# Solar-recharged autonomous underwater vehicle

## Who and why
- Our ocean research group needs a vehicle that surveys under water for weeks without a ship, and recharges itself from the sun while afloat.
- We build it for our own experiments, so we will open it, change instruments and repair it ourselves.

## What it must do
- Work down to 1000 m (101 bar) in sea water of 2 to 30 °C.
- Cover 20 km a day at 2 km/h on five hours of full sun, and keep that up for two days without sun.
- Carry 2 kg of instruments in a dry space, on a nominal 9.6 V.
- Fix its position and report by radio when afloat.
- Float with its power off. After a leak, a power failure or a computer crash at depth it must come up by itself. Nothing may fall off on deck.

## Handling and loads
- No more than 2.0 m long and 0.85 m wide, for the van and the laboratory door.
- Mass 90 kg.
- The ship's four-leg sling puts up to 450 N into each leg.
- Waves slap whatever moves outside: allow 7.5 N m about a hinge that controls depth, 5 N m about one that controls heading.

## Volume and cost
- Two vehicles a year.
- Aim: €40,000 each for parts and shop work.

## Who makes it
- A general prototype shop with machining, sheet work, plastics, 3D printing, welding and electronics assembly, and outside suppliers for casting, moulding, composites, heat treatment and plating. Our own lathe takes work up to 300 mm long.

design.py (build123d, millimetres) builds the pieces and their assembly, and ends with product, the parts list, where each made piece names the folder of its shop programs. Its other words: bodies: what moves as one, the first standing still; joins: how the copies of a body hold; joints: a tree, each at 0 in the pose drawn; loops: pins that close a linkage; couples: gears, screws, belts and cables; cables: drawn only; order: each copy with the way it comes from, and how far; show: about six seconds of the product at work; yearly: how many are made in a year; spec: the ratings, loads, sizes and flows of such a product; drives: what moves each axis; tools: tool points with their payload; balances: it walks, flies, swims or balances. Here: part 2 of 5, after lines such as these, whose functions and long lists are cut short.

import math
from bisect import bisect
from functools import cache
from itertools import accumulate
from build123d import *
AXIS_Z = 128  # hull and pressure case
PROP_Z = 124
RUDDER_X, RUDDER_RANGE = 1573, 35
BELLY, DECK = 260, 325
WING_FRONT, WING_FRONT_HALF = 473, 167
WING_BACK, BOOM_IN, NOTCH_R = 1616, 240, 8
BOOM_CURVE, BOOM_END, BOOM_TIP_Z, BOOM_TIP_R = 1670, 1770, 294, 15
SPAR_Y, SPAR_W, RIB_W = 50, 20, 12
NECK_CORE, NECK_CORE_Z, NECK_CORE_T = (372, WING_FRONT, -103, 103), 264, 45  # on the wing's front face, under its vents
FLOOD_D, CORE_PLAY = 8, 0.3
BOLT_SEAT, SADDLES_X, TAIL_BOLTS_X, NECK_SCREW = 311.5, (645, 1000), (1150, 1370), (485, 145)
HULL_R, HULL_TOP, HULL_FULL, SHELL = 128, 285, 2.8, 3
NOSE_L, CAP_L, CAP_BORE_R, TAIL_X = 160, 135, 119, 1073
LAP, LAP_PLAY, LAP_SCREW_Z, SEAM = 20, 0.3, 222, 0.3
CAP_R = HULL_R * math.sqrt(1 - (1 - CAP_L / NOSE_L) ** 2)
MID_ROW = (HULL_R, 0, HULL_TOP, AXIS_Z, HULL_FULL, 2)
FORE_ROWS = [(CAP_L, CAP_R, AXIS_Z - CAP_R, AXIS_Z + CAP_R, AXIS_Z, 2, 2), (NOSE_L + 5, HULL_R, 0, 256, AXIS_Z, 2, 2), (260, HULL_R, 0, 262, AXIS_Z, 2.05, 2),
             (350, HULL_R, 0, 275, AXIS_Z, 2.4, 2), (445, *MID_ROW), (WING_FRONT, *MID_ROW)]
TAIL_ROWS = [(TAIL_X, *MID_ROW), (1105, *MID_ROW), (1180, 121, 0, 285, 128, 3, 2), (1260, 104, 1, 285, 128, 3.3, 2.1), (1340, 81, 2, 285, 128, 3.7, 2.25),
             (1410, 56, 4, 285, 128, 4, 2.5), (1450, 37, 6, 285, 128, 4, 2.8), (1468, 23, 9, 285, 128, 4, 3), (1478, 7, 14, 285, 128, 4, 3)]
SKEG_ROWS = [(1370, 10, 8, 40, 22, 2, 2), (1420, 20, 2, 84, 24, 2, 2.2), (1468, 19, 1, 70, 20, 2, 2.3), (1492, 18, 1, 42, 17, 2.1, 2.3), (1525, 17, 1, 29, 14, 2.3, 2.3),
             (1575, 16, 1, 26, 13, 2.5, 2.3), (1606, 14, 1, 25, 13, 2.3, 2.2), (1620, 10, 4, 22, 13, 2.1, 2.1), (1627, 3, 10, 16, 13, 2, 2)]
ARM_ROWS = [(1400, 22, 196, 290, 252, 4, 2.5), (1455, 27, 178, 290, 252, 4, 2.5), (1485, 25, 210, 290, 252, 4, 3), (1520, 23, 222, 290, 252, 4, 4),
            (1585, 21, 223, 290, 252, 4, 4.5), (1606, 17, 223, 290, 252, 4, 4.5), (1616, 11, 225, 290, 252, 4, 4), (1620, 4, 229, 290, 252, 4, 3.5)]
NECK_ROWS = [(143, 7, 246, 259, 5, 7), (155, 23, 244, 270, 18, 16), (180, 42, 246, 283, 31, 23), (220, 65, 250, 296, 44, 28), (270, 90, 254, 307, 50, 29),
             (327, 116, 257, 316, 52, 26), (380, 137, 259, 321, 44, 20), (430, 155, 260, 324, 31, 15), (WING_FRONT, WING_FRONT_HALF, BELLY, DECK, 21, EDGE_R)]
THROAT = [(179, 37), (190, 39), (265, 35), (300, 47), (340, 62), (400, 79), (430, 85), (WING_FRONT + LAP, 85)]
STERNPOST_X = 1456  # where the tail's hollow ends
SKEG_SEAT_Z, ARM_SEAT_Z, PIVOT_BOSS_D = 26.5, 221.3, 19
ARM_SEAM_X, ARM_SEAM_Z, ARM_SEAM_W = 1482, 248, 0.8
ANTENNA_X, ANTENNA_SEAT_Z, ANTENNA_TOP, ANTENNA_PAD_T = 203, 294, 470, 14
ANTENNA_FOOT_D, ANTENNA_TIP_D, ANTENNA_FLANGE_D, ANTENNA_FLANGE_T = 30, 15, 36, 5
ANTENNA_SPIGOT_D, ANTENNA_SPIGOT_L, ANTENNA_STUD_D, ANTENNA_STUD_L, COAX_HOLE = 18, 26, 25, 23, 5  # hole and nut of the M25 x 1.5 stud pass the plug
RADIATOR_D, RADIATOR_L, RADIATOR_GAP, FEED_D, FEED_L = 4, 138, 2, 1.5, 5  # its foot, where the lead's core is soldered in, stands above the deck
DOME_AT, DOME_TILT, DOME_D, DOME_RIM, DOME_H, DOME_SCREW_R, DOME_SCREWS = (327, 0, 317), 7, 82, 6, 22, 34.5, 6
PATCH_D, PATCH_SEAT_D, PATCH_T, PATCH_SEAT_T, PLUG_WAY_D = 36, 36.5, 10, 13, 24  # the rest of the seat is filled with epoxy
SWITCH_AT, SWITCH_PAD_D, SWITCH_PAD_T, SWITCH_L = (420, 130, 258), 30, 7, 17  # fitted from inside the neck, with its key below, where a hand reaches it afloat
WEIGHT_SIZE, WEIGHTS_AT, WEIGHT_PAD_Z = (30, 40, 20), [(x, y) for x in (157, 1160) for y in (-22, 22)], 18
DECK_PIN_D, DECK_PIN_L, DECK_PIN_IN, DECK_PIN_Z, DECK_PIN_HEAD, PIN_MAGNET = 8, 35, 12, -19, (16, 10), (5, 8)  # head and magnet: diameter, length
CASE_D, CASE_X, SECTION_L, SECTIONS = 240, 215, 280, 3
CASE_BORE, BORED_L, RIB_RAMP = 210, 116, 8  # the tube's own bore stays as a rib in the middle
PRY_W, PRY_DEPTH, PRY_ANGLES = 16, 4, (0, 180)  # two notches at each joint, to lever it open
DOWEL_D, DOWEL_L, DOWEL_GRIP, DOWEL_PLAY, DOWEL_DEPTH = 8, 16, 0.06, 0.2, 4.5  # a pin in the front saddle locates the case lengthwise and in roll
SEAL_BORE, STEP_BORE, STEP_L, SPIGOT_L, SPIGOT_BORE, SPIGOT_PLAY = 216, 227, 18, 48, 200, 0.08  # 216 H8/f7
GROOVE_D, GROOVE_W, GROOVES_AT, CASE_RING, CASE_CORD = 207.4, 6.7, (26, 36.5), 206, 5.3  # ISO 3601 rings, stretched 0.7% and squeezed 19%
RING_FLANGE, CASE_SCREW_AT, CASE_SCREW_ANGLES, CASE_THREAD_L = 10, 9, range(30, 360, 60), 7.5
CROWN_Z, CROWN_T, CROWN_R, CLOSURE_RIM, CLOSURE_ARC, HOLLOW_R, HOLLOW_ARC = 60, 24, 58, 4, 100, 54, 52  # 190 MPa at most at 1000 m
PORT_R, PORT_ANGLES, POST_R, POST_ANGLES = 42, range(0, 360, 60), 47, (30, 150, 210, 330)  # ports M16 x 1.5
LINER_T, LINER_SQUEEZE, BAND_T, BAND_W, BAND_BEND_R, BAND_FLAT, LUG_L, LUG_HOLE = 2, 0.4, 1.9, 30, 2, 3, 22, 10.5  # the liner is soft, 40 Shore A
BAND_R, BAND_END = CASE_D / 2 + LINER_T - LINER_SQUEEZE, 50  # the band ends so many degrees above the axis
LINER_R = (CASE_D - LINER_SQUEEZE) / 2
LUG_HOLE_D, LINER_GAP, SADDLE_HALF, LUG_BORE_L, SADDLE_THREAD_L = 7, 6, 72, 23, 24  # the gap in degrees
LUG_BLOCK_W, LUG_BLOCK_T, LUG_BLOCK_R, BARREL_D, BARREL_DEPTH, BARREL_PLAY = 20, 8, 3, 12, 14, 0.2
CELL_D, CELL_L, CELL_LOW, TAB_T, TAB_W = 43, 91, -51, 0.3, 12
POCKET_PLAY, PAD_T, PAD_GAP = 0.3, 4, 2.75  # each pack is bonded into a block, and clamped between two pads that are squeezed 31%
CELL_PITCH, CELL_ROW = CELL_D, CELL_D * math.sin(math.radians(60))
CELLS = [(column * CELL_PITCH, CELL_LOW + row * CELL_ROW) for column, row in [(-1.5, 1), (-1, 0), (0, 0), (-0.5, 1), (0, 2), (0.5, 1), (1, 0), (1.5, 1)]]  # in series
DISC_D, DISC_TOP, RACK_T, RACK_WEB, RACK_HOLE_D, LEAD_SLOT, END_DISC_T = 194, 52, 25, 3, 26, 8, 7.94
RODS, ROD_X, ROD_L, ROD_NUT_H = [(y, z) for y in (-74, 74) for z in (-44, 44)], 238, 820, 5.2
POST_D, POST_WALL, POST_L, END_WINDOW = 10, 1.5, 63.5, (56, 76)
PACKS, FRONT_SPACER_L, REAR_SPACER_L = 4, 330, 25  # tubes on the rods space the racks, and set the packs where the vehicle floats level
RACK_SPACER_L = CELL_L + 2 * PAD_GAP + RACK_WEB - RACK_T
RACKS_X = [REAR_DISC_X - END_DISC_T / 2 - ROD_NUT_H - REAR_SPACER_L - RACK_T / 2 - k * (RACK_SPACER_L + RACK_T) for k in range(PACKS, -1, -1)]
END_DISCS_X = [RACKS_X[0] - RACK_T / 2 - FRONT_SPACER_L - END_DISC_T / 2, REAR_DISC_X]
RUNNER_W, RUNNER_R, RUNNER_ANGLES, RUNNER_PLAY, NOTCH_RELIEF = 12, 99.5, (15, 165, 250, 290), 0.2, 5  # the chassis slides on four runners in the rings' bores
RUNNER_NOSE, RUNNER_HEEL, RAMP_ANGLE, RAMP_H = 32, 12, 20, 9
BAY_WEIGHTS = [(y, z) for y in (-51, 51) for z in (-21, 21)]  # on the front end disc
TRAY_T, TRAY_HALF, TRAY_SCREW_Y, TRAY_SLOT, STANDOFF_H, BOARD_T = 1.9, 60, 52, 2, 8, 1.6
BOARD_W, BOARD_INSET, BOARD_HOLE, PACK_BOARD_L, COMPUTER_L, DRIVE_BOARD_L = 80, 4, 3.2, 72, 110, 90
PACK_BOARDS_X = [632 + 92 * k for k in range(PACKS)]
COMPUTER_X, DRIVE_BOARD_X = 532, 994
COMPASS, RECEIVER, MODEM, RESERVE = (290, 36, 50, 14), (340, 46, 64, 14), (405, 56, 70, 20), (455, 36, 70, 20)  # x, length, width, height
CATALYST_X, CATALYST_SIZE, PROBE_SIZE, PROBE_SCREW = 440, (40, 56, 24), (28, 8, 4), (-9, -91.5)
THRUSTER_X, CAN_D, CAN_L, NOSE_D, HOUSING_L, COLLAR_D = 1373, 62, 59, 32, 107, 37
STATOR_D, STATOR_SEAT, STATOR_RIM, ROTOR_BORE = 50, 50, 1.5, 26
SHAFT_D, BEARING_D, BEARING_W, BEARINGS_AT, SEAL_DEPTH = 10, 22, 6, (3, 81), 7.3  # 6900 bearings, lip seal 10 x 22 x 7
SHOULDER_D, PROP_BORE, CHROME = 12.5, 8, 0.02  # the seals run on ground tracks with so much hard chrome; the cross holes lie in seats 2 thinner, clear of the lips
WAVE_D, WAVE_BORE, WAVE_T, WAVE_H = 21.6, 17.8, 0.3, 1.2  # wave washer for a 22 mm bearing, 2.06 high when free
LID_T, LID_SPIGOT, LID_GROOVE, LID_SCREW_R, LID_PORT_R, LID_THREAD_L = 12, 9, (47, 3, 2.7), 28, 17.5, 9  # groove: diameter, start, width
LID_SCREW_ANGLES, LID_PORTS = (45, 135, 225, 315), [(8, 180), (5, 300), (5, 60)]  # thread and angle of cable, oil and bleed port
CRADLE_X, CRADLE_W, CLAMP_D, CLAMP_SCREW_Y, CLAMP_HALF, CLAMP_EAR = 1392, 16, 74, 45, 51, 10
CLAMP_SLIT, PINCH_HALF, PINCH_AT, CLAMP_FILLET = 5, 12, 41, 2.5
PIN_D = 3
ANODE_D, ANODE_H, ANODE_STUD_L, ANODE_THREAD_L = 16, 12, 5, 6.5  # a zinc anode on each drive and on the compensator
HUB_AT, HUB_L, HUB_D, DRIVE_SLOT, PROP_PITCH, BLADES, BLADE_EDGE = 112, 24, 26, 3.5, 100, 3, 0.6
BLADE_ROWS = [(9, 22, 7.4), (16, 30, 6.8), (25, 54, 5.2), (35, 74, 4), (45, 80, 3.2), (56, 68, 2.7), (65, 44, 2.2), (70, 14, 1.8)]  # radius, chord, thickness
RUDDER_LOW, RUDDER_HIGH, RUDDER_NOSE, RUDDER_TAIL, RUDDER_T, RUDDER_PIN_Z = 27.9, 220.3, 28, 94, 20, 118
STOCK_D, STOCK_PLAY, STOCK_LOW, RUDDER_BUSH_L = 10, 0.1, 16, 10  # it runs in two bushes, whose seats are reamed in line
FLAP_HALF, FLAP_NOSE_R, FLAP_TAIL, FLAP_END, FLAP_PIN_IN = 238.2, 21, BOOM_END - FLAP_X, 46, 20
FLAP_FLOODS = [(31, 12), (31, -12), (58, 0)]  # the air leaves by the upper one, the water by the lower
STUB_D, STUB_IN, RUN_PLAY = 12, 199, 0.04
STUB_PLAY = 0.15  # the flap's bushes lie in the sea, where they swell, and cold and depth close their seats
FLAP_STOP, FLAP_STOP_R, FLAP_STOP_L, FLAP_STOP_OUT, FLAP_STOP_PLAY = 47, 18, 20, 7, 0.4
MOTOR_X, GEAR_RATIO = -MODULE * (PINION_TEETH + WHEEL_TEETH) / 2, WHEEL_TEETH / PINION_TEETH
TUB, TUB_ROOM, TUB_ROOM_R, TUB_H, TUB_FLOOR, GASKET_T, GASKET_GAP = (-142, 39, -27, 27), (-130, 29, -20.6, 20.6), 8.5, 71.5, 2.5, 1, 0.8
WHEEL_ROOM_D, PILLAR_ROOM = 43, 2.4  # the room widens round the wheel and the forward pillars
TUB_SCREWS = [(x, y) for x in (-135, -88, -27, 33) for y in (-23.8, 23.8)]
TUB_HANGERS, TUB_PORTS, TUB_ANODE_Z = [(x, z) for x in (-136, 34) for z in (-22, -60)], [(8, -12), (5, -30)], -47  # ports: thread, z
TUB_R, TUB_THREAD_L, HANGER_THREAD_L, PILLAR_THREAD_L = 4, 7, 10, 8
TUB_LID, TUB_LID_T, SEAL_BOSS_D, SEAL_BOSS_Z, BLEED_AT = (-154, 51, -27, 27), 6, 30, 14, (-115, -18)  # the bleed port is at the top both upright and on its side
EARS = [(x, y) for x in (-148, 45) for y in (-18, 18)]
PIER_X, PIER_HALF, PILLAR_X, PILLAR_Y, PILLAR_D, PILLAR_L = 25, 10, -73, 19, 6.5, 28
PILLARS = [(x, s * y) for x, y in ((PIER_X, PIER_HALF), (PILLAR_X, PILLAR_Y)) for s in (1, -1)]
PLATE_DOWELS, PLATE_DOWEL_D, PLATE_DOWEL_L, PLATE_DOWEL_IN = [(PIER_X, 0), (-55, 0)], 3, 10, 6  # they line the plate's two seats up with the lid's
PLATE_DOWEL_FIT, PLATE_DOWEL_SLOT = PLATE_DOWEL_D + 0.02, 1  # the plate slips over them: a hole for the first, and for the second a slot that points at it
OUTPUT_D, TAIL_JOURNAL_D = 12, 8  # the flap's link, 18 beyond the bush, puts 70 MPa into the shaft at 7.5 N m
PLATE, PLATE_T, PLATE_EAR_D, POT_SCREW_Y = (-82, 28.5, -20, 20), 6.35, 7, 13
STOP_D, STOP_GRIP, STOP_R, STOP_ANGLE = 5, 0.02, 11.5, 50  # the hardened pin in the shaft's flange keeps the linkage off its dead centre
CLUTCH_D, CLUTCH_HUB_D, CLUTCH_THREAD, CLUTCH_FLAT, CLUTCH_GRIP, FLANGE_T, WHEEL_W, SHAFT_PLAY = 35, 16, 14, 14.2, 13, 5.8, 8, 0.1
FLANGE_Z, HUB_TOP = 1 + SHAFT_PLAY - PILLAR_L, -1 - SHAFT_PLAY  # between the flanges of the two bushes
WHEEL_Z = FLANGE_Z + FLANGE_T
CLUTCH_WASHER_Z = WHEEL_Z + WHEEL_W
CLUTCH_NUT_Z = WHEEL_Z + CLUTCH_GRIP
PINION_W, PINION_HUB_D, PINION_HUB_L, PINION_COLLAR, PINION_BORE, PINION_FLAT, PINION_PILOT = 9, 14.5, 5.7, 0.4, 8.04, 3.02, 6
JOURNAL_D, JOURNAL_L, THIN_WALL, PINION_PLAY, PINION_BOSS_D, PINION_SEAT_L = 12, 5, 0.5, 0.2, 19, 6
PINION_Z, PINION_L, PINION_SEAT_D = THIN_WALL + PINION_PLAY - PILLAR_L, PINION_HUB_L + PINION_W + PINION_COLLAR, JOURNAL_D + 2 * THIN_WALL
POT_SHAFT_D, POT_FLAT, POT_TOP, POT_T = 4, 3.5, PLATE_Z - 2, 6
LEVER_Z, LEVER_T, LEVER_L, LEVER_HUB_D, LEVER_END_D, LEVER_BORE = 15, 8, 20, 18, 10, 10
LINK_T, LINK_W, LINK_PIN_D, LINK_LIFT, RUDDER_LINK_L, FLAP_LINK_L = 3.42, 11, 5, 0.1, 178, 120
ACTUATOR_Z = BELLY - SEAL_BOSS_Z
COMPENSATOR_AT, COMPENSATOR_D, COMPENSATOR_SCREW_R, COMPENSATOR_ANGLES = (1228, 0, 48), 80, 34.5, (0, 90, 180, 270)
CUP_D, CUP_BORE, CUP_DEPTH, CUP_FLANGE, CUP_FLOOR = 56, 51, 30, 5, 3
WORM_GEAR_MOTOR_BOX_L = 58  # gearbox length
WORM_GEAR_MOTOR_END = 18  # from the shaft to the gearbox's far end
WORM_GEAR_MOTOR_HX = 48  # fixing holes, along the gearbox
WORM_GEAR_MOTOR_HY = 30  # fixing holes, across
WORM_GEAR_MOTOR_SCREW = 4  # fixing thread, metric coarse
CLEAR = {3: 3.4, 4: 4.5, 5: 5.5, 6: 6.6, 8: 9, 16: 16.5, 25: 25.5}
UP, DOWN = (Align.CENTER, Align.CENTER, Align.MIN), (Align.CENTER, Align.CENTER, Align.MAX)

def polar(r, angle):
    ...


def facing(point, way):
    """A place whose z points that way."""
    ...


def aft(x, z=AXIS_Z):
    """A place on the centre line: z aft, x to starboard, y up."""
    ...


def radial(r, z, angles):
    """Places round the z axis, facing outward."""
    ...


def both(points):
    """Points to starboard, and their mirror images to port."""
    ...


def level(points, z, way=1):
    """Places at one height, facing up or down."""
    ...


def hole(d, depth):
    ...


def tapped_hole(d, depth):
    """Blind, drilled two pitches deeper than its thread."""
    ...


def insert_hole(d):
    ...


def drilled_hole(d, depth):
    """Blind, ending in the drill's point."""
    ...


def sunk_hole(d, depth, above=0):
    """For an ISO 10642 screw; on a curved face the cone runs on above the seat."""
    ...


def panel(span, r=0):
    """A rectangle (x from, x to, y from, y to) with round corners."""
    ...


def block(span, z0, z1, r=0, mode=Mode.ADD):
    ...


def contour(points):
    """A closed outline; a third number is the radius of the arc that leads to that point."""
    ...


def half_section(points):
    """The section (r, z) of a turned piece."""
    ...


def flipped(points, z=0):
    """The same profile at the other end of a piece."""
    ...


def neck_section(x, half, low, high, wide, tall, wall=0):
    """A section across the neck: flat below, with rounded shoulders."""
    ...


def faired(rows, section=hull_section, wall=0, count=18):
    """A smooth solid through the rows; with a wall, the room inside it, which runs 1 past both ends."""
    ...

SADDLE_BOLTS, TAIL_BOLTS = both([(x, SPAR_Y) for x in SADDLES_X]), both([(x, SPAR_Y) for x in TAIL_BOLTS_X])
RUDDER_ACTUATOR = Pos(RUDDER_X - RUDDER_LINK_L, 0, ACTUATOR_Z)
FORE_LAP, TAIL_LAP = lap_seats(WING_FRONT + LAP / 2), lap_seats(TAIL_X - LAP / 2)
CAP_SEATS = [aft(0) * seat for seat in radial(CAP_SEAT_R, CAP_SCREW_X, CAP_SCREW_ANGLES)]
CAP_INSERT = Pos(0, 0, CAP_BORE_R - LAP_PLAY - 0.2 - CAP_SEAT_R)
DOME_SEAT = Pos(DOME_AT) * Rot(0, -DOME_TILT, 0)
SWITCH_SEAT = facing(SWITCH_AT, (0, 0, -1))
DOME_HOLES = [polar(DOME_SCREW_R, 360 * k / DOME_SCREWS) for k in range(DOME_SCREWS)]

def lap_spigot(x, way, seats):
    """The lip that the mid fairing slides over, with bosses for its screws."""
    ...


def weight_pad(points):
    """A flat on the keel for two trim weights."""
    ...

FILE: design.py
def make_deck_pin():
    """Its tip is bored for a magnet, and its head for a streamer."""
    r, (head_d, head_l) = DECK_PIN_D / 2, DECK_PIN_HEAD
    with BuildPart() as pin:
        revolve(half_section([(0, 0), (r - 0.5, 0), (r, 0.5), (r, DECK_PIN_L), (head_d / 2, DECK_PIN_L), (head_d / 2, DECK_PIN_L + head_l), (0, DECK_PIN_L + head_l)]))
        with Locations(facing((0, 0, 0), (0, 0, -1))):
            hole(*PIN_MAGNET)
        with Locations(facing((head_d / 2, 0, DECK_PIN_L + head_l / 2), (1, 0, 0))):
            hole(5, head_d)
    return pin.part


def antenna_collar():
    """It ties the antenna's pad to the inside of the neck's skin."""
    with BuildPart() as collar:
        with Locations((ANTENNA_X, 0, ANTENNA_SEAT_Z - ANTENNA_PAD_T)):
            Cylinder(ANTENNA_FLANGE_D / 2 + 1 + SHELL, ANTENNA_PAD_T + SHELL, align=UP)
        add(faired(NECK_ROWS[2:], neck_section, SHELL / 2), mode=Mode.INTERSECT)
    return collar.part


def make_fore_fairing():
    lip_r = CAP_BORE_R - LAP_PLAY
    with BuildPart() as fairing:
        add([faired(FORE_ROWS), faired(NECK_ROWS, neck_section)])
        add([faired(FORE_ROWS, wall=SHELL), faired(NECK_ROWS[2:], neck_section, SHELL)], mode=Mode.SUBTRACT)
        add([lap_spigot(WING_FRONT, 1, FORE_LAP), antenna_collar()])
        extrude(Pos(0, 0, NECK_CORE_Z) * contour([*THROAT, *[(x, -y) for x, y in reversed(THROAT)]]), amount=NECK_CORE_Z - LAP_SCREW_Z, dir=(0, 0, -1), mode=Mode.SUBTRACT)
        lip = [(lip_r - SHELL, CAP_L - 17), (lip_r - 1, CAP_L - 17), (lip_r, CAP_L - 16), (lip_r, CAP_L), (CAP_R - 1, CAP_L), (CAP_R - 1, CAP_L + 6), (lip_r - SHELL, CAP_L + 6)]
        revolve(aft(0) * half_section(lip), Axis((0, 0, AXIS_Z), (1, 0, 0)))
        with Locations([seat * CAP_INSERT for seat in CAP_SEATS]):
            with Locations((0, 0, -1)):
                Cylinder(6.5, 12, align=DOWN)
            insert_hole(4)
            Cylinder(4, 1, align=UP, mode=Mode.SUBTRACT)
        add(weight_pad(WEIGHTS_AT[:2]))
        for x, y in both([NECK_SCREW]):  # lugs under the wing
            block((x - 42, x + 9, y - 10, y + 10), BELLY - 6, BELLY, 6)
            block((x - 42, WING_FRONT - 2, y - 8, y + 8), BELLY - 1, BELLY + 5, 5)
        with Locations(level(both([NECK_SCREW]), BELLY)):
            hole(CLEAR[5], 6)
        with Locations((ANTENNA_X, 0, ANTENNA_SEAT_Z)):
            Cylinder(ANTENNA_FLANGE_D / 2 + 1, ANTENNA_PAD_T, align=DOWN)
            Cylinder(ANTENNA_FLANGE_D / 2 + 0.5, 10, align=UP, mode=Mode.SUBTRACT)
            hole(CLEAR[ANTENNA_STUD_D], ANTENNA_PAD_T)
        with Locations(SWITCH_SEAT):
            Cylinder(SWITCH_PAD_D / 2, SWITCH_PAD_T, align=DOWN)
            hole(CLEAR[16], SWITCH_PAD_T)
        with Locations(DOME_SEAT):
            Cylinder(DOME_D / 2 + 1, 13, align=DOWN)
            hole(PLUG_WAY_D, 13)
            with Locations(DOME_HOLES):
                insert_hole(4)
        with Locations(level([(x, 0) for x in (250, 400)], 10)):
            hole(FLOOD_D, 12)
    return fairing.part


def make_mid_fairing():
    start, length = WING_FRONT + SEAM, TAIL_X - WING_FRONT - 2 * SEAM
    rows = [(x, *MID_ROW) for x in (start, start + length)]
    with BuildPart() as fairing:
        add(faired(rows))
        add(faired(rows, wall=SHELL), mode=Mode.SUBTRACT)
        block((WING_FRONT, TAIL_X, -HULL_R, HULL_R), BELLY, DECK, mode=Mode.SUBTRACT)
        with Locations([seat * Pos(0, 0, 1) for seat in FORE_LAP + TAIL_LAP]):
            hole(CLEAR[4], 8)
        with Locations(level([(start + length * k / 4, 0) for k in (1, 2, 3)], 10)):
            hole(FLOOD_D, 12)
    return fairing.part


CLAMP_SCREWS = both([(CRADLE_X, CLAMP_SCREW_Y)])
COMPENSATOR_HOLES = [polar(COMPENSATOR_SCREW_R, a) for a in COMPENSATOR_ANGLES]


def tail_frames():
    """What carries wing bolts, actuator, thruster and compensator in the tail."""
    actuator_x, (shelf_x, _, shelf_z), wide = RUDDER_X - RUDDER_LINK_L, COMPENSATOR_AT, HULL_R + 5
    with BuildPart() as frames:
        for x in TAIL_BOLTS_X:
            block((x - 9, x + 9, 38, wide), BELLY - 22, BELLY + 1)
        block((actuator_x + TUB_LID[0] - 2, actuator_x + TUB[0] - 0.5, 10, wide), ACTUATOR_Z - 24, ACTUATOR_Z)
        mirror(about=Plane.XZ)
        block((actuator_x + TUB[1] + 0.5, STERNPOST_X + 4, -wide, wide), ACTUATOR_Z - 16, ACTUATOR_Z)
        block((CRADLE_X - CRADLE_W / 2, CRADLE_X + CRADLE_W / 2, -wide, wide), 70, PROP_Z)
        block((shelf_x - COMPENSATOR_D / 2 - 2, shelf_x + COMPENSATOR_D / 2 + 2, -wide, wide), shelf_z - 12, shelf_z)
        add(faired(TAIL_ROWS, wall=SHELL / 2), mode=Mode.INTERSECT)
    return frames.part


def arm_seam():
    """The fine joint line round the rudder's arm."""
    with BuildPart() as seam:
        block((ARM_SEAM_X, BOOM_END, -HULL_R, HULL_R), ARM_SEAM_Z, ARM_SEAM_Z + ARM_SEAM_W)
        add(faired(ARM_ROWS, wall=ARM_SEAM_W, count=24), mode=Mode.SUBTRACT)
    return seam.part


def make_tail_fairing():
    with BuildPart() as room:
        add(faired(TAIL_ROWS, wall=SHELL))
        block((STERNPOST_X, BOOM_END, -HULL_R, HULL_R), -1, DECK, mode=Mode.SUBTRACT)
    with BuildPart() as fairing:
        add([faired(TAIL_ROWS), faired(SKEG_ROWS, count=24), faired(ARM_ROWS, count=24)])
        with Locations(aft(THRUSTER_X + HOUSING_L - 2, PROP_Z)):
            Cone(27, NOSE_D / 2 + 3, 30, align=DOWN)  # boss round the thruster's nose
        with Locations((RUDDER_X, 0, SKEG_SEAT_Z)):
            Cylinder(PIVOT_BOSS_D / 2, 10, align=DOWN)
        with Locations((RUDDER_X, 0, ARM_SEAT_Z)):
            Cylinder(PIVOT_BOSS_D / 2, 10, align=UP)
        add([room.part, arm_seam()], mode=Mode.SUBTRACT)
        add([tail_frames(), lap_spigot(TAIL_X, -1, TAIL_LAP), weight_pad(WEIGHTS_AT[2:])])
        block((TAIL_X - 2 * LAP, BOOM_END, -HULL_R, HULL_R), BELLY, DECK, mode=Mode.SUBTRACT)
        with Locations(aft(THRUSTER_X + HOUSING_L, PROP_Z)):
            hole(NOSE_D + 0.4, 40)
        with Locations(aft(CRADLE_X + CRADLE_W, PROP_Z)):
            hole(CLAMP_D + 2, 2 * CRADLE_W)
        with Locations((RUDDER_X, 0, BELLY)):
            hole(STOCK_D + 2, BELLY)
        with Locations(level(TAIL_BOLTS, BELLY)):
            insert_hole(6)
        with Locations([RUDDER_ACTUATOR * Pos(ear) for ear in EARS], level(CLAMP_SCREWS, PROP_Z)):
            insert_hole(4)
        with Locations(COMPENSATOR_AT):
            hole(CUP_D + 0.6, 13)
            with Locations(COMPENSATOR_HOLES):
                hole(5, 13)
        with Locations(level([(x, 0) for x in (1110, COMPENSATOR_AT[0], 1300)], 10)):
            hole(FLOOD_D, 12)  # through the middle one a depth gauge reads the compensator's piston
    return fairing.part


def make_antenna_radome():
    length, tip = ANTENNA_TOP - ANTENNA_SEAT_Z - ANTENNA_FLANGE_T, ANTENNA_TIP_D / 2
    with BuildPart() as radome:
        Cone(ANTENNA_FOOT_D / 2, tip, length, align=UP)
        fillet(radome.edges().sort_by(Axis.Z)[-1], 5)
        with Locations(facing((0, 0, 0), (0, 0, -1))):
            hole(ANTENNA_SPIGOT_D + 0.3, ANTENNA_SPIGOT_L + RADIATOR_GAP)
            hole(RADIATOR_D + 0.3, ANTENNA_SPIGOT_L + RADIATOR_GAP + RADIATOR_L)
    return radome.part


ANTENNA_STUD = [(ANTENNA_STUD_D / 2 - 1, -ANTENNA_STUD_L), (ANTENNA_STUD_D / 2, 1 - ANTENNA_STUD_L), (ANTENNA_STUD_D / 2, 0), (ANTENNA_FLANGE_D / 2, 0)]
ANTENNA_HEAD = [(ANTENNA_FLANGE_D / 2, ANTENNA_FLANGE_T - 1), (ANTENNA_FLANGE_D / 2 - 1, ANTENNA_FLANGE_T), (ANTENNA_SPIGOT_D / 2, ANTENNA_FLANGE_T),
                (ANTENNA_SPIGOT_D / 2, ANTENNA_FLANGE_T + ANTENNA_SPIGOT_L - 1), (ANTENNA_SPIGOT_D / 2 - 1, ANTENNA_FLANGE_T + ANTENNA_SPIGOT_L)]


def make_antenna_base():
    with BuildPart() as base:
        revolve(half_section([(COAX_HOLE / 2, -ANTENNA_STUD_L), *ANTENNA_STUD, *ANTENNA_HEAD, (COAX_HOLE / 2, ANTENNA_HEAD[-1][1])]))
    return base.part


def make_radiator():
    with BuildPart() as rod:
        Cylinder(RADIATOR_D / 2, RADIATOR_L, align=UP)
        Cylinder(FEED_D / 2, FEED_L, align=UP, mode=Mode.SUBTRACT)
    return rod.part


DOME_OUTSIDE = [(DOME_D / 2, 0), (DOME_D / 2, DOME_RIM - 1), (DOME_D / 2 - 1, DOME_RIM), (30, DOME_RIM), (4, DOME_H, -36)]


def make_position_dome():
    with BuildPart() as dome:
        revolve(half_section([(0, PATCH_SEAT_T), (PATCH_SEAT_D / 2, PATCH_SEAT_T), (PATCH_SEAT_D / 2, 0), *DOME_OUTSIDE, (0, DOME_H)]))
        with Locations(level(DOME_HOLES, DOME_RIM)):
            hole(CLEAR[4], DOME_RIM)
    return dome.part


# ---------------------------------------------------------------- propeller, rudder and flap

def blade_section(chord, thick):
    """Two arcs, with round edges."""
    end = chord / 2 - BLADE_EDGE
    arc = (end**2 + (thick / 2 - BLADE_EDGE) ** 2) / (thick - 2 * BLADE_EDGE)
    x, y = end * (1 + BLADE_EDGE / arc), BLADE_EDGE * math.sqrt(1 - (end / arc) ** 2)
    marks = [((x, -y), (chord / 2, 0), (x, y)), ((x, y), (0, thick / 2), (-x, y)), ((-x, y), (-chord / 2, 0), (-x, -y)), ((-x, -y), (0, -thick / 2), (x, -y))]
    return Face(Wire([Edge.make_three_point_arc(*three) for three in marks]))


def make_propeller():
    sections = [Plane((r, 0, HUB_L / 2 + 1), x_dir=(0, 2 * math.pi * r, PROP_PITCH), z_dir=(1, 0, 0)).location * blade_section(chord, thick) for r, chord, thick in BLADE_ROWS]
    with BuildPart() as blade:
        loft(sections)
    with BuildPart() as propeller:
        revolve(half_section([(0, 0), (HUB_D / 2, 0), (HUB_D / 2, HUB_L - 8), (8, HUB_L, -12), (0, HUB_L)]))
        with PolarLocations(0, BLADES):
            add(blade.part)
        with Locations((0, 0, HUB_L)):
            hole(PROP_BORE + 0.2, HUB_L)
        block((-9, 9, -PIN_D / 2 - 0.1, PIN_D / 2 + 0.1), 0, DRIVE_SLOT, mode=Mode.SUBTRACT)
    return propeller.part


def make_rudder():
    half = RUDDER_T / 2
    with BuildPart() as rudder:
        with BuildSketch():
            with BuildLine():
                flank = [Bezier((-RUDDER_NOSE, 0), (-RUDDER_NOSE, 0.6 * half), (-RUDDER_NOSE / 2, half), (0, half)),
                         Bezier((0, half), (RUDDER_TAIL / 3, half), (RUDDER_TAIL, 1.2)), Line((RUDDER_TAIL, 1.2), (RUDDER_TAIL, 0))]
                mirror(flank, about=Plane.XZ)
            make_face()
        extrude(amount=RUDDER_HIGH - RUDDER_LOW, dir=(0, 0, 1))
        extrude(Plane.XZ * panel((-RUDDER_NOSE - 0.5, RUDDER_TAIL + 0.5, 0, RUDDER_HIGH - RUDDER_LOW), 6), amount=RUDDER_T, both=True, mode=Mode.INTERSECT)
        Cylinder(STOCK_D / 2 + 0.1, RUDDER_HIGH, align=UP, mode=Mode.SUBTRACT)
        with Locations(facing((0, half + 1, RUDDER_PIN_Z - RUDDER_LOW), (0, 1, 0))):
            hole(PIN_D, RUDDER_T + 2)
    return rudder.part


def flap_section(wall=0):
    r, tail, edge = FLAP_NOSE_R - wall, FLAP_TAIL - 9 * wall, 1.2 + wall / 2
    with BuildSketch() as section:
        with BuildLine():
            ThreePointArc((0, r), (-r, 0), (0, -r))
            for s in (1, -1):
                TangentArc((0, s * r), (tail, s * edge), tangent=(1, 0))
            Line((tail, edge), (tail, -edge))
        make_face()
    return section.sketch


def stop_groove():
    end = FLAP_STOP - math.degrees(FLAP_STOP_PLAY / FLAP_STOP_R)
    with BuildSketch() as groove:
        SlotArc(Edge.make_circle(FLAP_STOP_R, start_angle=-end, end_angle=end), DOWEL_D + 2 * FLAP_STOP_PLAY)
    return groove.sketch


def make_flap():
    """Hollow and flooded, with solid ends for its stubs; z runs along the hinge."""
    bay = (2 * (FLAP_HALF - FLAP_END) - 2 * SHELL) / 3
    with BuildPart() as flap:
        extrude(flap_section(), amount=FLAP_HALF, both=True)
        for z in (-bay - SHELL, 0, bay + SHELL):
            extrude(Pos(0, 0, z) * flap_section(SHELL), amount=bay / 2, both=True, mode=Mode.SUBTRACT)
        with Locations(FLAP_FLOODS):
            Cylinder(FLOOD_D / 2, 2 * FLAP_HALF, mode=Mode.SUBTRACT)
        for s in (1, -1):
            with Locations(facing((0, 0, s * FLAP_HALF), (0, 0, s))):
                hole(STUB_D, FLAP_HALF - STUB_IN + 1)
            extrude(Pos(0, 0, s * BOOM_IN) * stop_groove(), amount=FLAP_STOP_OUT + 1.5, dir=(0, 0, -s), mode=Mode.SUBTRACT)
            with Locations(facing((0, FLAP_NOSE_R + 1, s * (FLAP_HALF - FLAP_PIN_IN)), (0, 1, 0))):
                hole(PIN_D, 2 * FLAP_NOSE_R + 2)
    return flap.part


SEAT_R, STUB_R, STOCK_R = (LEVER_BORE - RUN_PLAY) / 2, (STUB_D - STUB_PLAY) / 2, (STOCK_D - STOCK_PLAY) / 2
LEVER_TOP, LEVER_PIN_Z = LEVER_Z + LEVER_T, LEVER_Z + LEVER_T / 2
STOCK_START, STUB_START = STOCK_LOW - ACTUATOR_Z, STUB_IN - BOOM_IN  # both count z like the actuator that drives them
STOCK_PIN_Z, STUB_PIN_Z = RUDDER_PIN_Z - ACTUATOR_Z, FLAP_HALF - FLAP_PIN_IN - BOOM_IN
LEVER_SEAT = [(SEAT_R, LEVER_Z), (SEAT_R, LEVER_TOP - 0.7), (SEAT_R - 0.7, LEVER_TOP)]
STUB_PROFILE = [(STUB_R - 0.7, STUB_START), (STUB_R, STUB_START + 0.7), (STUB_R, LEVER_Z), *LEVER_SEAT]
STOCK_PROFILE = [(STOCK_R - 0.7, STOCK_START), (STOCK_R, STOCK_START + 0.7), (STOCK_R, LEVER_Z), *LEVER_SEAT]


def cross_hole(z, angle, reach):
    with Locations(radial(reach, z, [angle])):
        hole(PIN_D, 2 * reach)


def make_rudder_stock():
    with BuildPart() as stock:
        revolve(half_section([(0, STOCK_START), *STOCK_PROFILE, (0, LEVER_TOP)]))
        cross_hole(LEVER_PIN_Z, 0, STOCK_D)
        cross_hole(STOCK_PIN_Z, 90, STOCK_D)
    return stock.part


def make_flap_stub():
    with BuildPart() as stub:
        revolve(half_section([(0, STUB_START), *STUB_PROFILE, (0, LEVER_TOP)]))
        cross_hole(LEVER_PIN_Z, 0, STUB_D)
        cross_hole(STUB_PIN_Z, 90, STUB_D)
    return stub.part


def lever_outline():
    hub, end = LEVER_HUB_D / 2, LEVER_END_D / 2
    lean = math.degrees(math.asin((hub - end) / LEVER_L))
    (hx, hy), (ex, ey) = polar(hub, lean), polar(end, lean)
    return contour([(0, -hub, -hub), (hx, hy, -hub), (ex, ey + LEVER_L), (-ex, ey + LEVER_L, -end), (-hx, hy)])


def make_lever():
    with BuildPart() as lever:
        extrude(lever_outline(), amount=LEVER_T, dir=(0, 0, 1))
        with Locations((0, 0, LEVER_T)):
            hole(LEVER_BORE, LEVER_T)
            Cone(LEVER_BORE / 2, LEVER_BORE / 2 + 0.3, 0.3, align=DOWN, mode=Mode.SUBTRACT)
        with Locations((0, LEVER_L, LEVER_T)):
            hole(4, LEVER_T)
        cross_hole(LEVER_T / 2, 0, LEVER_HUB_D)
    return lever.part


def link(length):
    with BuildPart() as bar:
        with BuildSketch():
            with Locations((length / 2, 0)):
                SlotCenterToCenter(length, LINK_W)
            with Locations((0, 0), (length, 0)):
                Circle(LINK_PIN_D / 2, mode=Mode.SUBTRACT)
        extrude(amount=LINK_T)
    return bar.part


def make_rudder_link():
    return link(RUDDER_LINK_L)


def make_flap_link():
    return link(FLAP_LINK_L)


# ---------------------------------------------------------------- pressure case

CASE_R, LEAD_IN = CASE_D / 2, 1.5 / math.tan(math.radians(15))
# each profile runs from the joint face, z = 0, into the tube
SECTION_BORE = [(STEP_BORE / 2 + 0.5, 0), (STEP_BORE / 2, 0.5), (STEP_BORE / 2, STEP_L + 0.5), (SEAL_BORE / 2 + 1.5, STEP_L + 0.5), (SEAL_BORE / 2, STEP_L + 0.5 + LEAD_IN),
                (SEAL_BORE / 2, BORED_L), (CASE_BORE / 2, BORED_L + RIB_RAMP)]
SPIGOT_R, STEP_R = (SEAL_BORE - SPIGOT_PLAY) / 2, STEP_BORE / 2 - 0.1
SPIGOT = [(CASE_R, 0), (STEP_R, 0), (STEP_R, STEP_L - 1), (STEP_R - 1, STEP_L), (SPIGOT_R, STEP_L), (SPIGOT_R, SPIGOT_L - 1.5), (SPIGOT_R - 0.7, SPIGOT_L)]
CLOSURE_OUTSIDE = [(CASE_R, CLOSURE_RIM), (CROWN_R, CROWN_Z, -CLOSURE_ARC)]
CLOSURE_INSIDE = [(HOLLOW_R, CROWN_Z - CROWN_T), (SPIGOT_BORE / 2, 0, HOLLOW_ARC), (SPIGOT_BORE / 2, 1 - SPIGOT_L), (SPIGOT_BORE / 2 + 1, -SPIGOT_L)]
PORTS, POSTS = [polar(PORT_R, a) for a in PORT_ANGLES], [polar(POST_R, a) for a in POST_ANGLES]
CROWN_THREAD_L = 11
DOWEL_SEAT = facing((0, CASE_R, SECTION_L / 2), (0, 1, 0))


def spigot_features(face_z, way):
    """Two O-ring grooves and six tapped holes on a spigot that points that way along z."""
    for start in GROOVES_AT:
        low, high = sorted((face_z + way * start, face_z + way * (start + GROOVE_W)))
        revolve(Plane.XZ * panel((GROOVE_D / 2, CASE_R, low, high)), mode=Mode.SUBTRACT)
    with Locations(radial(STEP_R, face_z + way * CASE_SCREW_AT, CASE_SCREW_ANGLES)):
        tapped_hole(5, CASE_THREAD_L)


def make_case_section():
    with BuildPart() as section:
        revolve(half_section([*SECTION_BORE, *flipped(SECTION_BORE, SECTION_L), (CASE_R, SECTION_L), (CASE_R, 0)]))
        with Locations([seat for z in (CASE_SCREW_AT, SECTION_L - CASE_SCREW_AT) for seat in radial(CASE_R, z, CASE_SCREW_ANGLES)]):
            sunk_hole(5, 11)
        with Locations([(*polar(CASE_R, a), z) for z in (0, SECTION_L) for a in PRY_ANGLES]):
            Box(CASE_D - SEAL_BORE, PRY_W, 2 * PRY_DEPTH, mode=Mode.SUBTRACT)
        with Locations(DOWEL_SEAT):
            drilled_hole(DOWEL_D + DOWEL_PLAY, DOWEL_DEPTH)
    return section.part


def make_coupling_ring():
    bore = [(SPIGOT_BORE / 2 + 1, SPIGOT_L), (SPIGOT_BORE / 2, SPIGOT_L - 1)]
    with BuildPart() as ring:
        revolve(half_section([*SPIGOT, *bore, *flipped(SPIGOT + bore, -RING_FLANGE)]))
        spigot_features(0, 1)
        spigot_features(-RING_FLANGE, -1)
    return ring.part


def make_closure():
    with BuildPart() as closure:
        revolve(half_section([*flipped(SPIGOT), *CLOSURE_OUTSIDE, (0, CROWN_Z), (0, CROWN_Z - CROWN_T), *CLOSURE_INSIDE]))
        spigot_features(0, -1)
        with Locations(level(PORTS, CROWN_Z)):
            hole(16, CROWN_T)
        with Locations(level([(0, 0)], CROWN_Z), level(POSTS, CROWN_Z - CROWN_T, -1)):
            tapped_hole(6, CROWN_THREAD_L)
    return closure.part


def band_point(along, out=0):
    """A point by the band's end: along its run past the round, and outward from its inner face."""
    (x, y), (dx, dy) = polar(BAND_R + out, BAND_END), polar(along, BAND_END + 90)
    return (x + dx, y + dy)


LUG_FACE = BAND_FLAT + BAND_BEND_R + BAND_T  # along the run to the lug's face toward the saddle
BARRELS = [(s * x, y) for x, y in [band_point(LUG_FACE + BARREL_DEPTH, LUG_HOLE)] for s in (1, -1)]
LUG_BLOCK = (-BAND_W / 2, BAND_W / 2, LUG_L - LUG_HOLE - LUG_BLOCK_W, LUG_L - LUG_HOLE)


def lug_seats(along):
    """Places on the two screws' axes: z toward the head, y away from the case."""
    (x, y), (dx, dy) = band_point(along, LUG_HOLE), polar(1, BAND_END - 90)
    return [Location(Plane((s * x, y, 0), x_dir=(0, 0, -s), z_dir=(s * dx, dy, 0))) for s in (1, -1)]


def make_band():
    bend, outer, under = BAND_T + BAND_BEND_R, BAND_R + BAND_T, LUG_FACE - BAND_T
    side = [(0, -outer), (*band_point(0, BAND_T), -outer), band_point(BAND_FLAT, BAND_T), (*band_point(under, bend), BAND_BEND_R), band_point(under, LUG_L), band_point(LUG_FACE, LUG_L),
            band_point(LUG_FACE, bend), (*band_point(BAND_FLAT), -bend), band_point(0), (0, -BAND_R, BAND_R)]
    with BuildPart() as band:
        extrude(contour(side), amount=BAND_W / 2, both=True)
        mirror(about=Plane.YZ)
        with Locations(lug_seats(under)):
            hole(LUG_HOLE_D, BAND_T)
    return band.part


def make_lug_block():
    """Its round edge lies in the band's bend."""
    with BuildPart() as bar:
        block(LUG_BLOCK, 0, LUG_BLOCK_T)
        fillet(bar.edges().group_by(Axis.Z)[0].sort_by(Axis.Y)[0], LUG_BLOCK_R)
        with Locations((0, 0, LUG_BLOCK_T)):
            hole(CLEAR[6], LUG_BLOCK_T)
    return bar.part


def make_band_liner():
    """A rubber strip round the case, open at the top."""
    with BuildPart() as liner:
        revolve(Rot(0, 0, 90 + LINER_GAP / 2) * Plane.XZ.location * panel((LINER_R, LINER_R + LINER_T, -BAND_W / 2, BAND_W / 2)), revolution_arc=360 - LINER_GAP)
    return liner.part

def saddle_outline():
    top = BELLY - AXIS_Z
    with BuildSketch() as outline:
        Polygon((0, 0), band_point(LUG_FACE, -20), band_point(LUG_FACE, LUG_L), (SADDLE_HALF, top), (0, top), align=None)
        mirror(about=Plane.YZ)
        Circle(BAND_R, mode=Mode.SUBTRACT)
    return outline.sketch


SADDLE_SEATS = [facing((s * SPAR_Y, BELLY - AXIS_Z, 0), (0, 1, 0)) for s in (1, -1)]
SADDLE_TOP = facing((0, BELLY - AXIS_Z, 0), (0, 1, 0))


def make_saddle():
    with BuildPart() as saddle:
        extrude(saddle_outline(), amount=BAND_W / 2, both=True)
        with Locations(SADDLE_SEATS):
            hole(8, SADDLE_THREAD_L)
        with Locations(lug_seats(LUG_FACE)):
            drilled_hole(CLEAR[6], LUG_BORE_L)
        with Locations(level(BARRELS, BAND_W / 2)):
            hole(BARREL_D + BARREL_PLAY, BAND_W)
        with Locations(SADDLE_TOP):
            hole(DOWEL_D - DOWEL_GRIP, DOWEL_L)
    return saddle.part


# ---------------------------------------------------------------- chassis and boards

DISC_SEATS = [facing((s * TRAY_SCREW_Y, DISC_TOP, 0), (0, 1, 0)) for s in (1, -1)]
DISCS_X = sorted(RACKS_X + END_DISCS_X)
BOARDS = [(COMPUTER_X, COMPUTER_L), *[(x, PACK_BOARD_L) for x in PACK_BOARDS_X], (DRIVE_BOARD_X, DRIVE_BOARD_L)]
TRAY_SCREWS = both([(x, TRAY_SCREW_Y) for x in DISCS_X[:-1]])  # on the last disc, which stands inside the closure, the deck only rests
MODULE_SCREWS = both([(x, width / 2 + 4) for x, _, width, _ in (COMPASS, RECEIVER, MODEM, RESERVE)])
STANDOFF_HOLE, DISC_THREAD_L = 4.2, 10
NOTCH_R0, NOTCH_W = RUNNER_R - RUNNER_W, RUNNER_W + RUNNER_PLAY
NOTCH_SEATS = radial(NOTCH_R0, 0, RUNNER_ANGLES)
RUNNER_SEATS = [facing((x, 0, 0), (0, 1, 0)) for x in END_DISCS_X]


def board_holes(length):
    return [(i * (length / 2 - BOARD_INSET), j * (BOARD_W / 2 - BOARD_INSET)) for i in (-1, 1) for j in (-1, 1)]


STANDOFFS = [(mid + x, y) for mid, length in BOARDS for x, y in board_holes(length)]


def disc_outline():
    with BuildSketch() as outline:
        Circle(DISC_D / 2)
        add(panel((-DISC_D, DISC_D, DISC_TOP, DISC_D)), mode=Mode.SUBTRACT)
    return outline.sketch


def runner_notches(relief=0):
    """With a relief, a round cutter leaves room for the runner's corners."""
    with BuildSketch() as notches:
        with Locations([Rot(0, 0, a) * Pos(NOTCH_R0, 0) for a in RUNNER_ANGLES]):
            Rectangle(2 * RUNNER_W, NOTCH_W, align=(Align.MIN, Align.CENTER))
            if relief:
                with Locations((relief / 2, 0)):
                    SlotCenterToCenter(NOTCH_W, relief, rotation=90)
    return notches.sketch


def pack_pocket(play=POCKET_PLAY):
    with BuildSketch() as pocket:
        with Locations(CELLS):
            Circle(CELL_D / 2 + play)
        add(offset(contour([CELLS[k] for k in (0, 1, 6, 7, 5, 4, 3)]), TAB_W / 2 + 0.7 + play, mode=Mode.PRIVATE))  # room for the tabs
    return pocket.sketch


def rack_openings():
    """A vent behind each cell, and a slot for each of the pack's two leads."""
    with BuildSketch() as openings:
        with Locations(CELLS):
            Circle(RACK_HOLE_D / 2)
        with Locations([(y, z + 20) for y, z in (CELLS[0], CELLS[-1])]):
            SlotCenterToCenter(40, LEAD_SLOT, rotation=90)
    return openings.sketch


def drilled_disc(thickness):
    with BuildPart() as disc:
        extrude(disc_outline(), amount=thickness / 2, both=True)
        with Locations(level(RODS, thickness / 2)):
            hole(CLEAR[6], thickness)
        with Locations(DISC_SEATS):
            tapped_hole(4, DISC_THREAD_L)
    return disc.part


def make_cell_rack():
    with BuildPart() as rack:
        add(drilled_disc(RACK_T))
        for s in (1, -1):
            extrude(Pos(0, 0, s * RACK_WEB / 2) * pack_pocket(), amount=RACK_T, dir=(0, 0, s), mode=Mode.SUBTRACT)
        for openings in (rack_openings(), runner_notches(NOTCH_RELIEF)):
            extrude(openings, amount=RACK_T, both=True, mode=Mode.SUBTRACT)
    return rack.part


def make_cell_pad():
    with BuildPart() as pad:
        with BuildSketch():
            add(pack_pocket(-POCKET_PLAY))
            add(rack_openings(), mode=Mode.SUBTRACT)
        extrude(amount=PAD_T, dir=(0, 0, 1))
    return pad.part


def end_windows():
    with BuildSketch() as windows:
        RectangleRounded(*END_WINDOW, 12)
        with Locations((0, -66)):
            RectangleRounded(36, 28, 12)
        add(runner_notches())
    return windows.sketch


def make_end_disc():
    with BuildPart() as disc:
        add(drilled_disc(END_DISC_T))
        extrude(end_windows(), amount=END_DISC_T, both=True, mode=Mode.SUBTRACT)
        with Locations(NOTCH_SEATS):
            tapped_hole(4, DISC_THREAD_L)
        with Locations(level(POSTS, END_DISC_T / 2)):
            hole(CLEAR[6], END_DISC_T)
        with Locations(level([PROBE_SCREW], END_DISC_T / 2)):
            hole(3, END_DISC_T)
        with Locations(level(BAY_WEIGHTS, END_DISC_T / 2)):
            hole(5, END_DISC_T)
    return disc.part


def make_chassis_post():
    return tube(POST_D - 2 * POST_WALL, POST_D, POST_L)


def make_front_spacer():
    return tube(POST_D - 2 * POST_WALL, POST_D, FRONT_SPACER_L)


def make_rack_spacer():
    return tube(POST_D - 2 * POST_WALL, POST_D, RACK_SPACER_L)


def make_rear_spacer():
    return tube(POST_D - 2 * POST_WALL, POST_D, REAR_SPACER_L)


def runner_outline():
    """Its sliding face is y = 0; the ramp at its nose climbs each ring."""
    nose, heel, ramp = END_DISCS_X[0] - RUNNER_NOSE, END_DISCS_X[1] + RUNNER_HEEL, RAMP_H / math.tan(math.radians(RAMP_ANGLE))
    return contour([(nose, -RUNNER_W), (heel, -RUNNER_W), (heel, -2), (heel - 2, 0), (nose + ramp, 0), (nose, -RAMP_H)])


def make_chassis_runner():
    with BuildPart() as runner:
        extrude(runner_outline(), amount=RUNNER_W / 2, both=True)
        with Locations(RUNNER_SEATS):
            sunk_hole(4, RUNNER_W)
    return runner.part


def make_board_deck():
    with BuildPart() as deck:
        with BuildSketch():
            add(panel((DISCS_X[0] - 8, DISCS_X[-1] + 8, -TRAY_HALF, TRAY_HALF), 3))
            with Locations(TRAY_SCREWS):
                SlotCenterToCenter(TRAY_SLOT, CLEAR[4], mode=Mode.SUBTRACT)
            with Locations(STANDOFFS + MODULE_SCREWS):
                Circle(STANDOFF_HOLE / 2, mode=Mode.SUBTRACT)
            with Locations([(x, 0) for x, _ in BOARDS]):
                Circle(22, mode=Mode.SUBTRACT)
        extrude(amount=TRAY_T)
    return deck.part


def make_cell_link():
    with BuildPart() as tab:
        extrude(panel((-TAB_W / 2, CELL_PITCH + TAB_W / 2, -TAB_W / 2, TAB_W / 2), 2), amount=TAB_T)
    return tab.part


def bare_board(length):
    with BuildPart() as board:
        with BuildSketch():
            Rectangle(length, BOARD_W)
            with Locations(board_holes(length)):
                Circle(BOARD_HOLE / 2, mode=Mode.SUBTRACT)
        extrude(amount=BOARD_T)
    return board.part


def make_pack_board():
    return bare_board(PACK_BOARD_L)


def make_computer_board():
    return bare_board(COMPUTER_L)


def make_drive_board():
    return bare_board(DRIVE_BOARD_L)


# ---------------------------------------------------------------- thruster

SHAFT_R, SHAFT_END, PROP_PIN_Z = SHAFT_D / 2, HUB_AT + HUB_L + 8, HUB_AT + DRIVE_SLOT - PIN_D / 2
STATOR_R, BEARING_R, ROTOR_SEAT = STATOR_D / 2 + 0.025, BEARING_D / 2 - 0.005, STATOR_SEAT + 2  # the seat of the seal is M7
FLOAT_R, FLOAT_END = BEARING_D / 2 + 0.005, BEARINGS_AT[1] + BEARING_W + WAVE_H  # both bearings slide in H7; a wave washer behind the rear one holds the front one on its shoulder
HOUSING_OUTSIDE = [(CAN_D / 2 - 0.5, 0), (CAN_D / 2, 0.5), (CAN_D / 2, CAN_L), (COLLAR_D / 2, CAN_L + 9), (COLLAR_D / 2, STERNPOST_X - THRUSTER_X), (NOSE_D / 2, STERNPOST_X - THRUSTER_X),
                   (NOSE_D / 2, HOUSING_L - 1), (NOSE_D / 2 - 1, HOUSING_L)]
HOUSING_BORE = [(STATOR_R + 0.5, 0), (STATOR_R, 1.5), (STATOR_R, STATOR_SEAT), (STATOR_R - STATOR_RIM, STATOR_SEAT), (STATOR_R - STATOR_RIM, STATOR_SEAT + 6), (BEARING_R + 0.5, STATOR_SEAT + 6),
                (BEARING_R + 0.5, BEARINGS_AT[1] - 1), (FLOAT_R, BEARINGS_AT[1]), (FLOAT_R, FLOAT_END), (9, FLOAT_END)]
SEAL_SEAT = [(9, HOUSING_L - SEAL_DEPTH - 0.7), (BEARING_R, HOUSING_L - SEAL_DEPTH - 0.7), (BEARING_R, HOUSING_L - 1), (BEARING_R + 0.35, HOUSING_L)]
LID_R = STATOR_D / 2 - 0.025
LID_OUTSIDE = [(CAN_D / 2, -LID_T), (CAN_D / 2, 0), (LID_R, 0), (LID_R, LID_SPIGOT - 0.8), (LID_R - 0.4, LID_SPIGOT)]
LID_BORE = [(FLOAT_R + 0.5, LID_SPIGOT), (FLOAT_R, LID_SPIGOT - 0.8), (FLOAT_R, BEARINGS_AT[0]), (9, BEARINGS_AT[0]), (9, 0)]
LID_SCREWS, LID_ANODE_SEAT = [polar(LID_SCREW_R, a) for a in LID_SCREW_ANGLES], facing((0, 0, -LID_T), (0, 0, -1))
TRACK_R, PROP_SEAT_R = (SHAFT_D - RUN_PLAY) / 2 - CHROME, (PROP_BORE - RUN_PLAY) / 2
SHAFT_FRONT = [(SHAFT_R - 0.4, BEARINGS_AT[0]), (SHAFT_R, BEARINGS_AT[0] + 0.4), (SHAFT_R, BEARINGS_AT[0] + BEARING_W), (SHOULDER_D / 2, BEARINGS_AT[0] + BEARING_W), (SHOULDER_D / 2, ROTOR_SEAT - 12),
               (ROTOR_BORE / 2 - 0.5, ROTOR_SEAT - 12), (ROTOR_BORE / 2 - 0.015, ROTOR_SEAT - 11.5), (ROTOR_BORE / 2 - 0.015, ROTOR_SEAT), (14.5, ROTOR_SEAT)]
SHAFT_BACK = [(14.5, ROTOR_SEAT + 2), (SHOULDER_D / 2, ROTOR_SEAT + 2), (SHOULDER_D / 2, BEARINGS_AT[1]), (SHAFT_R, BEARINGS_AT[1]), (SHAFT_R, FLOAT_END),
              (TRACK_R, FLOAT_END + 1), (TRACK_R, HOUSING_L + 1), (PROP_SEAT_R, HUB_AT - 1), (PROP_SEAT_R, HUB_AT + HUB_L - 4),
              (3, HUB_AT + HUB_L - 2), (3, SHAFT_END - 0.7), (2.3, SHAFT_END)]  # the rear bearing slips over the seal's track


def make_thruster_housing():
    with BuildPart() as housing:
        revolve(half_section([*HOUSING_BORE, *SEAL_SEAT, *reversed(HOUSING_OUTSIDE)]))
        with Locations(level(LID_SCREWS, 0, -1)):
            tapped_hole(3, LID_THREAD_L)
    return housing.part


def make_thruster_lid():
    d, start, width = LID_GROOVE
    with BuildPart() as lid:
        revolve(half_section([(0, -LID_T), *LID_OUTSIDE, *LID_BORE, (0, 0)]))
        revolve(Plane.XZ * panel((d / 2, CAN_D / 2, start, start + width)), mode=Mode.SUBTRACT)
        with Locations(level(LID_SCREWS, -LID_T, -1)):
            hole(CLEAR[3], LID_T)
        for thread, angle in LID_PORTS:
            with Locations(level([polar(LID_PORT_R, angle)], -LID_T, -1)):
                hole(thread, LID_T + LID_SPIGOT)
        with Locations(LID_ANODE_SEAT):
            tapped_hole(4, ANODE_THREAD_L)
    return lid.part


def make_propeller_shaft():
    with BuildPart() as shaft:
        revolve(half_section([(0, BEARINGS_AT[0]), *SHAFT_FRONT, *SHAFT_BACK, (0, SHAFT_END)]))
        cross_hole(PROP_PIN_Z, 0, SHAFT_D)
    return shaft.part


def clamp_outline():
    with BuildSketch() as outline:
        Circle(CLAMP_D / 2)
        add([panel((-CLAMP_HALF, CLAMP_HALF, 0, CLAMP_EAR)), panel((-PINCH_HALF, PINCH_HALF, 0, PINCH_AT + 6))])
        fillet([v for v in outline.vertices() if v.Y > 1 and abs(math.hypot(v.X, v.Y) - CLAMP_D / 2) < 0.1], CLAMP_FILLET)
        with Locations([(s * (CLAMP_D / 2 + CLAMP_FILLET), 0) for s in (1, -1)]):
            Circle(CLAMP_FILLET, mode=Mode.SUBTRACT)  # relief under the ears
        Circle(CAN_D / 2, mode=Mode.SUBTRACT)
        add(panel((-CLAMP_SLIT / 2, CLAMP_SLIT / 2, 0, CLAMP_D)), mode=Mode.SUBTRACT)
    return outline.sketch


CLAMP_SEATS = [facing((s * CLAMP_SCREW_Y, CLAMP_EAR, 0), (0, 1, 0)) for s in (1, -1)]
PINCH_SEAT = facing((PINCH_HALF, PINCH_AT, 0), (1, 0, 0))


def make_thruster_clamp():
    with BuildPart() as clamp:
        extrude(clamp_outline(), amount=CRADLE_W / 2, both=True)
        with Locations(CLAMP_SEATS):
            hole(CLEAR[4], CLAMP_EAR)
        with Locations(PINCH_SEAT):
            hole(CLEAR[4], PINCH_HALF)
            hole(4, 2 * PINCH_HALF)
    return clamp.part


# ---------------------------------------------------------------- steering actuator

MOTOR_SCREWS = [(MOTOR_X + WORM_GEAR_MOTOR_END + (i * WORM_GEAR_MOTOR_HX - WORM_GEAR_MOTOR_BOX_L) / 2, j * WORM_GEAR_MOTOR_HY / 2) for i in (-1, 1) for j in (-1, 1)]
POT_SCREWS = both([(0, POT_SCREW_Y)])
PLATE_SEATS = [([(0, 0)], TAIL_JOURNAL_D + 2), ([(MOTOR_X, 0)], PINION_SEAT_D), (PLATE_DOWELS[:1], PLATE_DOWEL_FIT)]  # reamed in one set-up
PLATE_HOLES = [(PILLARS, CLEAR[3]), (MOTOR_SCREWS, CLEAR[WORM_GEAR_MOTOR_SCREW])]
TUB_TOP = -GASKET_GAP
TUB_HANGER_SEATS = [facing((x, TUB[2], z), (0, -1, 0)) for x, z in TUB_HANGERS]
TUB_PORT_SEATS = [facing((TUB[0], 0, z), (-1, 0, 0)) for _, z in TUB_PORTS]
TUB_ANODE_SEAT = facing((TUB[0], 0, TUB_ANODE_Z), (-1, 0, 0))
HUB_R, STOP_SEAT = CLUTCH_HUB_D / 2, facing((STOP_R, 0, WHEEL_Z), (0, 0, 1))
OUTPUT_R, TAIL_JOURNAL_R, JOURNAL_R = (OUTPUT_D - RUN_PLAY) / 2 - CHROME, (TAIL_JOURNAL_D - RUN_PLAY) / 2, (JOURNAL_D - RUN_PLAY) / 2
OUTPUT_LOW = [(POT_SHAFT_D / 2 - 0.3, POT_TOP - POT_T), (POT_SHAFT_D / 2, POT_TOP - POT_T + 0.3), (POT_SHAFT_D / 2, POT_TOP + 0.4), (TAIL_JOURNAL_R - 0.5, POT_TOP + 0.4), (TAIL_JOURNAL_R, POT_TOP + 0.9),
              (TAIL_JOURNAL_R, FLANGE_Z), (CLUTCH_D / 2, FLANGE_Z)]
OUTPUT_HIGH = [(CLUTCH_D / 2, WHEEL_Z), (HUB_R, WHEEL_Z), (HUB_R, CLUTCH_NUT_Z), (CLUTCH_THREAD / 2, CLUTCH_NUT_Z), (CLUTCH_THREAD / 2, HUB_TOP - 0.5), (CLUTCH_THREAD / 2 - 0.5, HUB_TOP),
               (OUTPUT_R, HUB_TOP), (OUTPUT_R, LEVER_Z - 1.4), (OUTPUT_R - 0.7, LEVER_Z), *LEVER_SEAT]  # M14 x 1 for the nut; a cone leads the seal onto its track
PINION_END = [(JOURNAL_R - 0.4, -JOURNAL_L), (JOURNAL_R, 0.4 - JOURNAL_L), (JOURNAL_R, 0), (PINION_HUB_D / 2, 0)]
POT_FLAT_L, CLUTCH_FLAT_Z, WHEEL_BORE = POT_T + 0.2, CLUTCH_WASHER_Z - 0.5, CLUTCH_HUB_D + 0.05


def tub_room():
    with BuildSketch() as room:
        add(panel(TUB_ROOM, TUB_ROOM_R))
        Circle(WHEEL_ROOM_D / 2)
        with Locations(both([(PILLAR_X, TUB_ROOM[3] + PILLAR_ROOM - TUB_ROOM_R)])):
            Circle(TUB_ROOM_R)
    return room.sketch


def make_actuator_tub():
    with BuildPart() as tub:
        block(TUB, TUB_TOP - TUB_H, TUB_TOP, TUB_R)
        extrude(Pos(0, 0, TUB_TOP) * tub_room(), amount=TUB_H - TUB_FLOOR, dir=(0, 0, -1), mode=Mode.SUBTRACT)
        with Locations(level(TUB_SCREWS, TUB_TOP)):
            tapped_hole(3, TUB_THREAD_L)
        with Locations(TUB_HANGER_SEATS):
            tapped_hole(4, HANGER_THREAD_L)
        for seat, (thread, _) in zip(TUB_PORT_SEATS, TUB_PORTS):
            with Locations(seat):
                hole(thread, TUB_ROOM[0] - TUB[0])
        with Locations(TUB_ANODE_SEAT):
            tapped_hole(4, ANODE_THREAD_L)
    return tub.part


def lid_posts():
    """What the motor plate stands on: a pier beyond the wheel, two pillars, and a post for the second dowel."""
    with BuildSketch() as posts:
        with Locations((PIER_X, 0)):
            SlotCenterToCenter(2 * PIER_HALF, PILLAR_D, rotation=90)
        with Locations(PILLARS[2:] + PLATE_DOWELS[1:]):
            Circle(PILLAR_D / 2)
    return posts.sketch
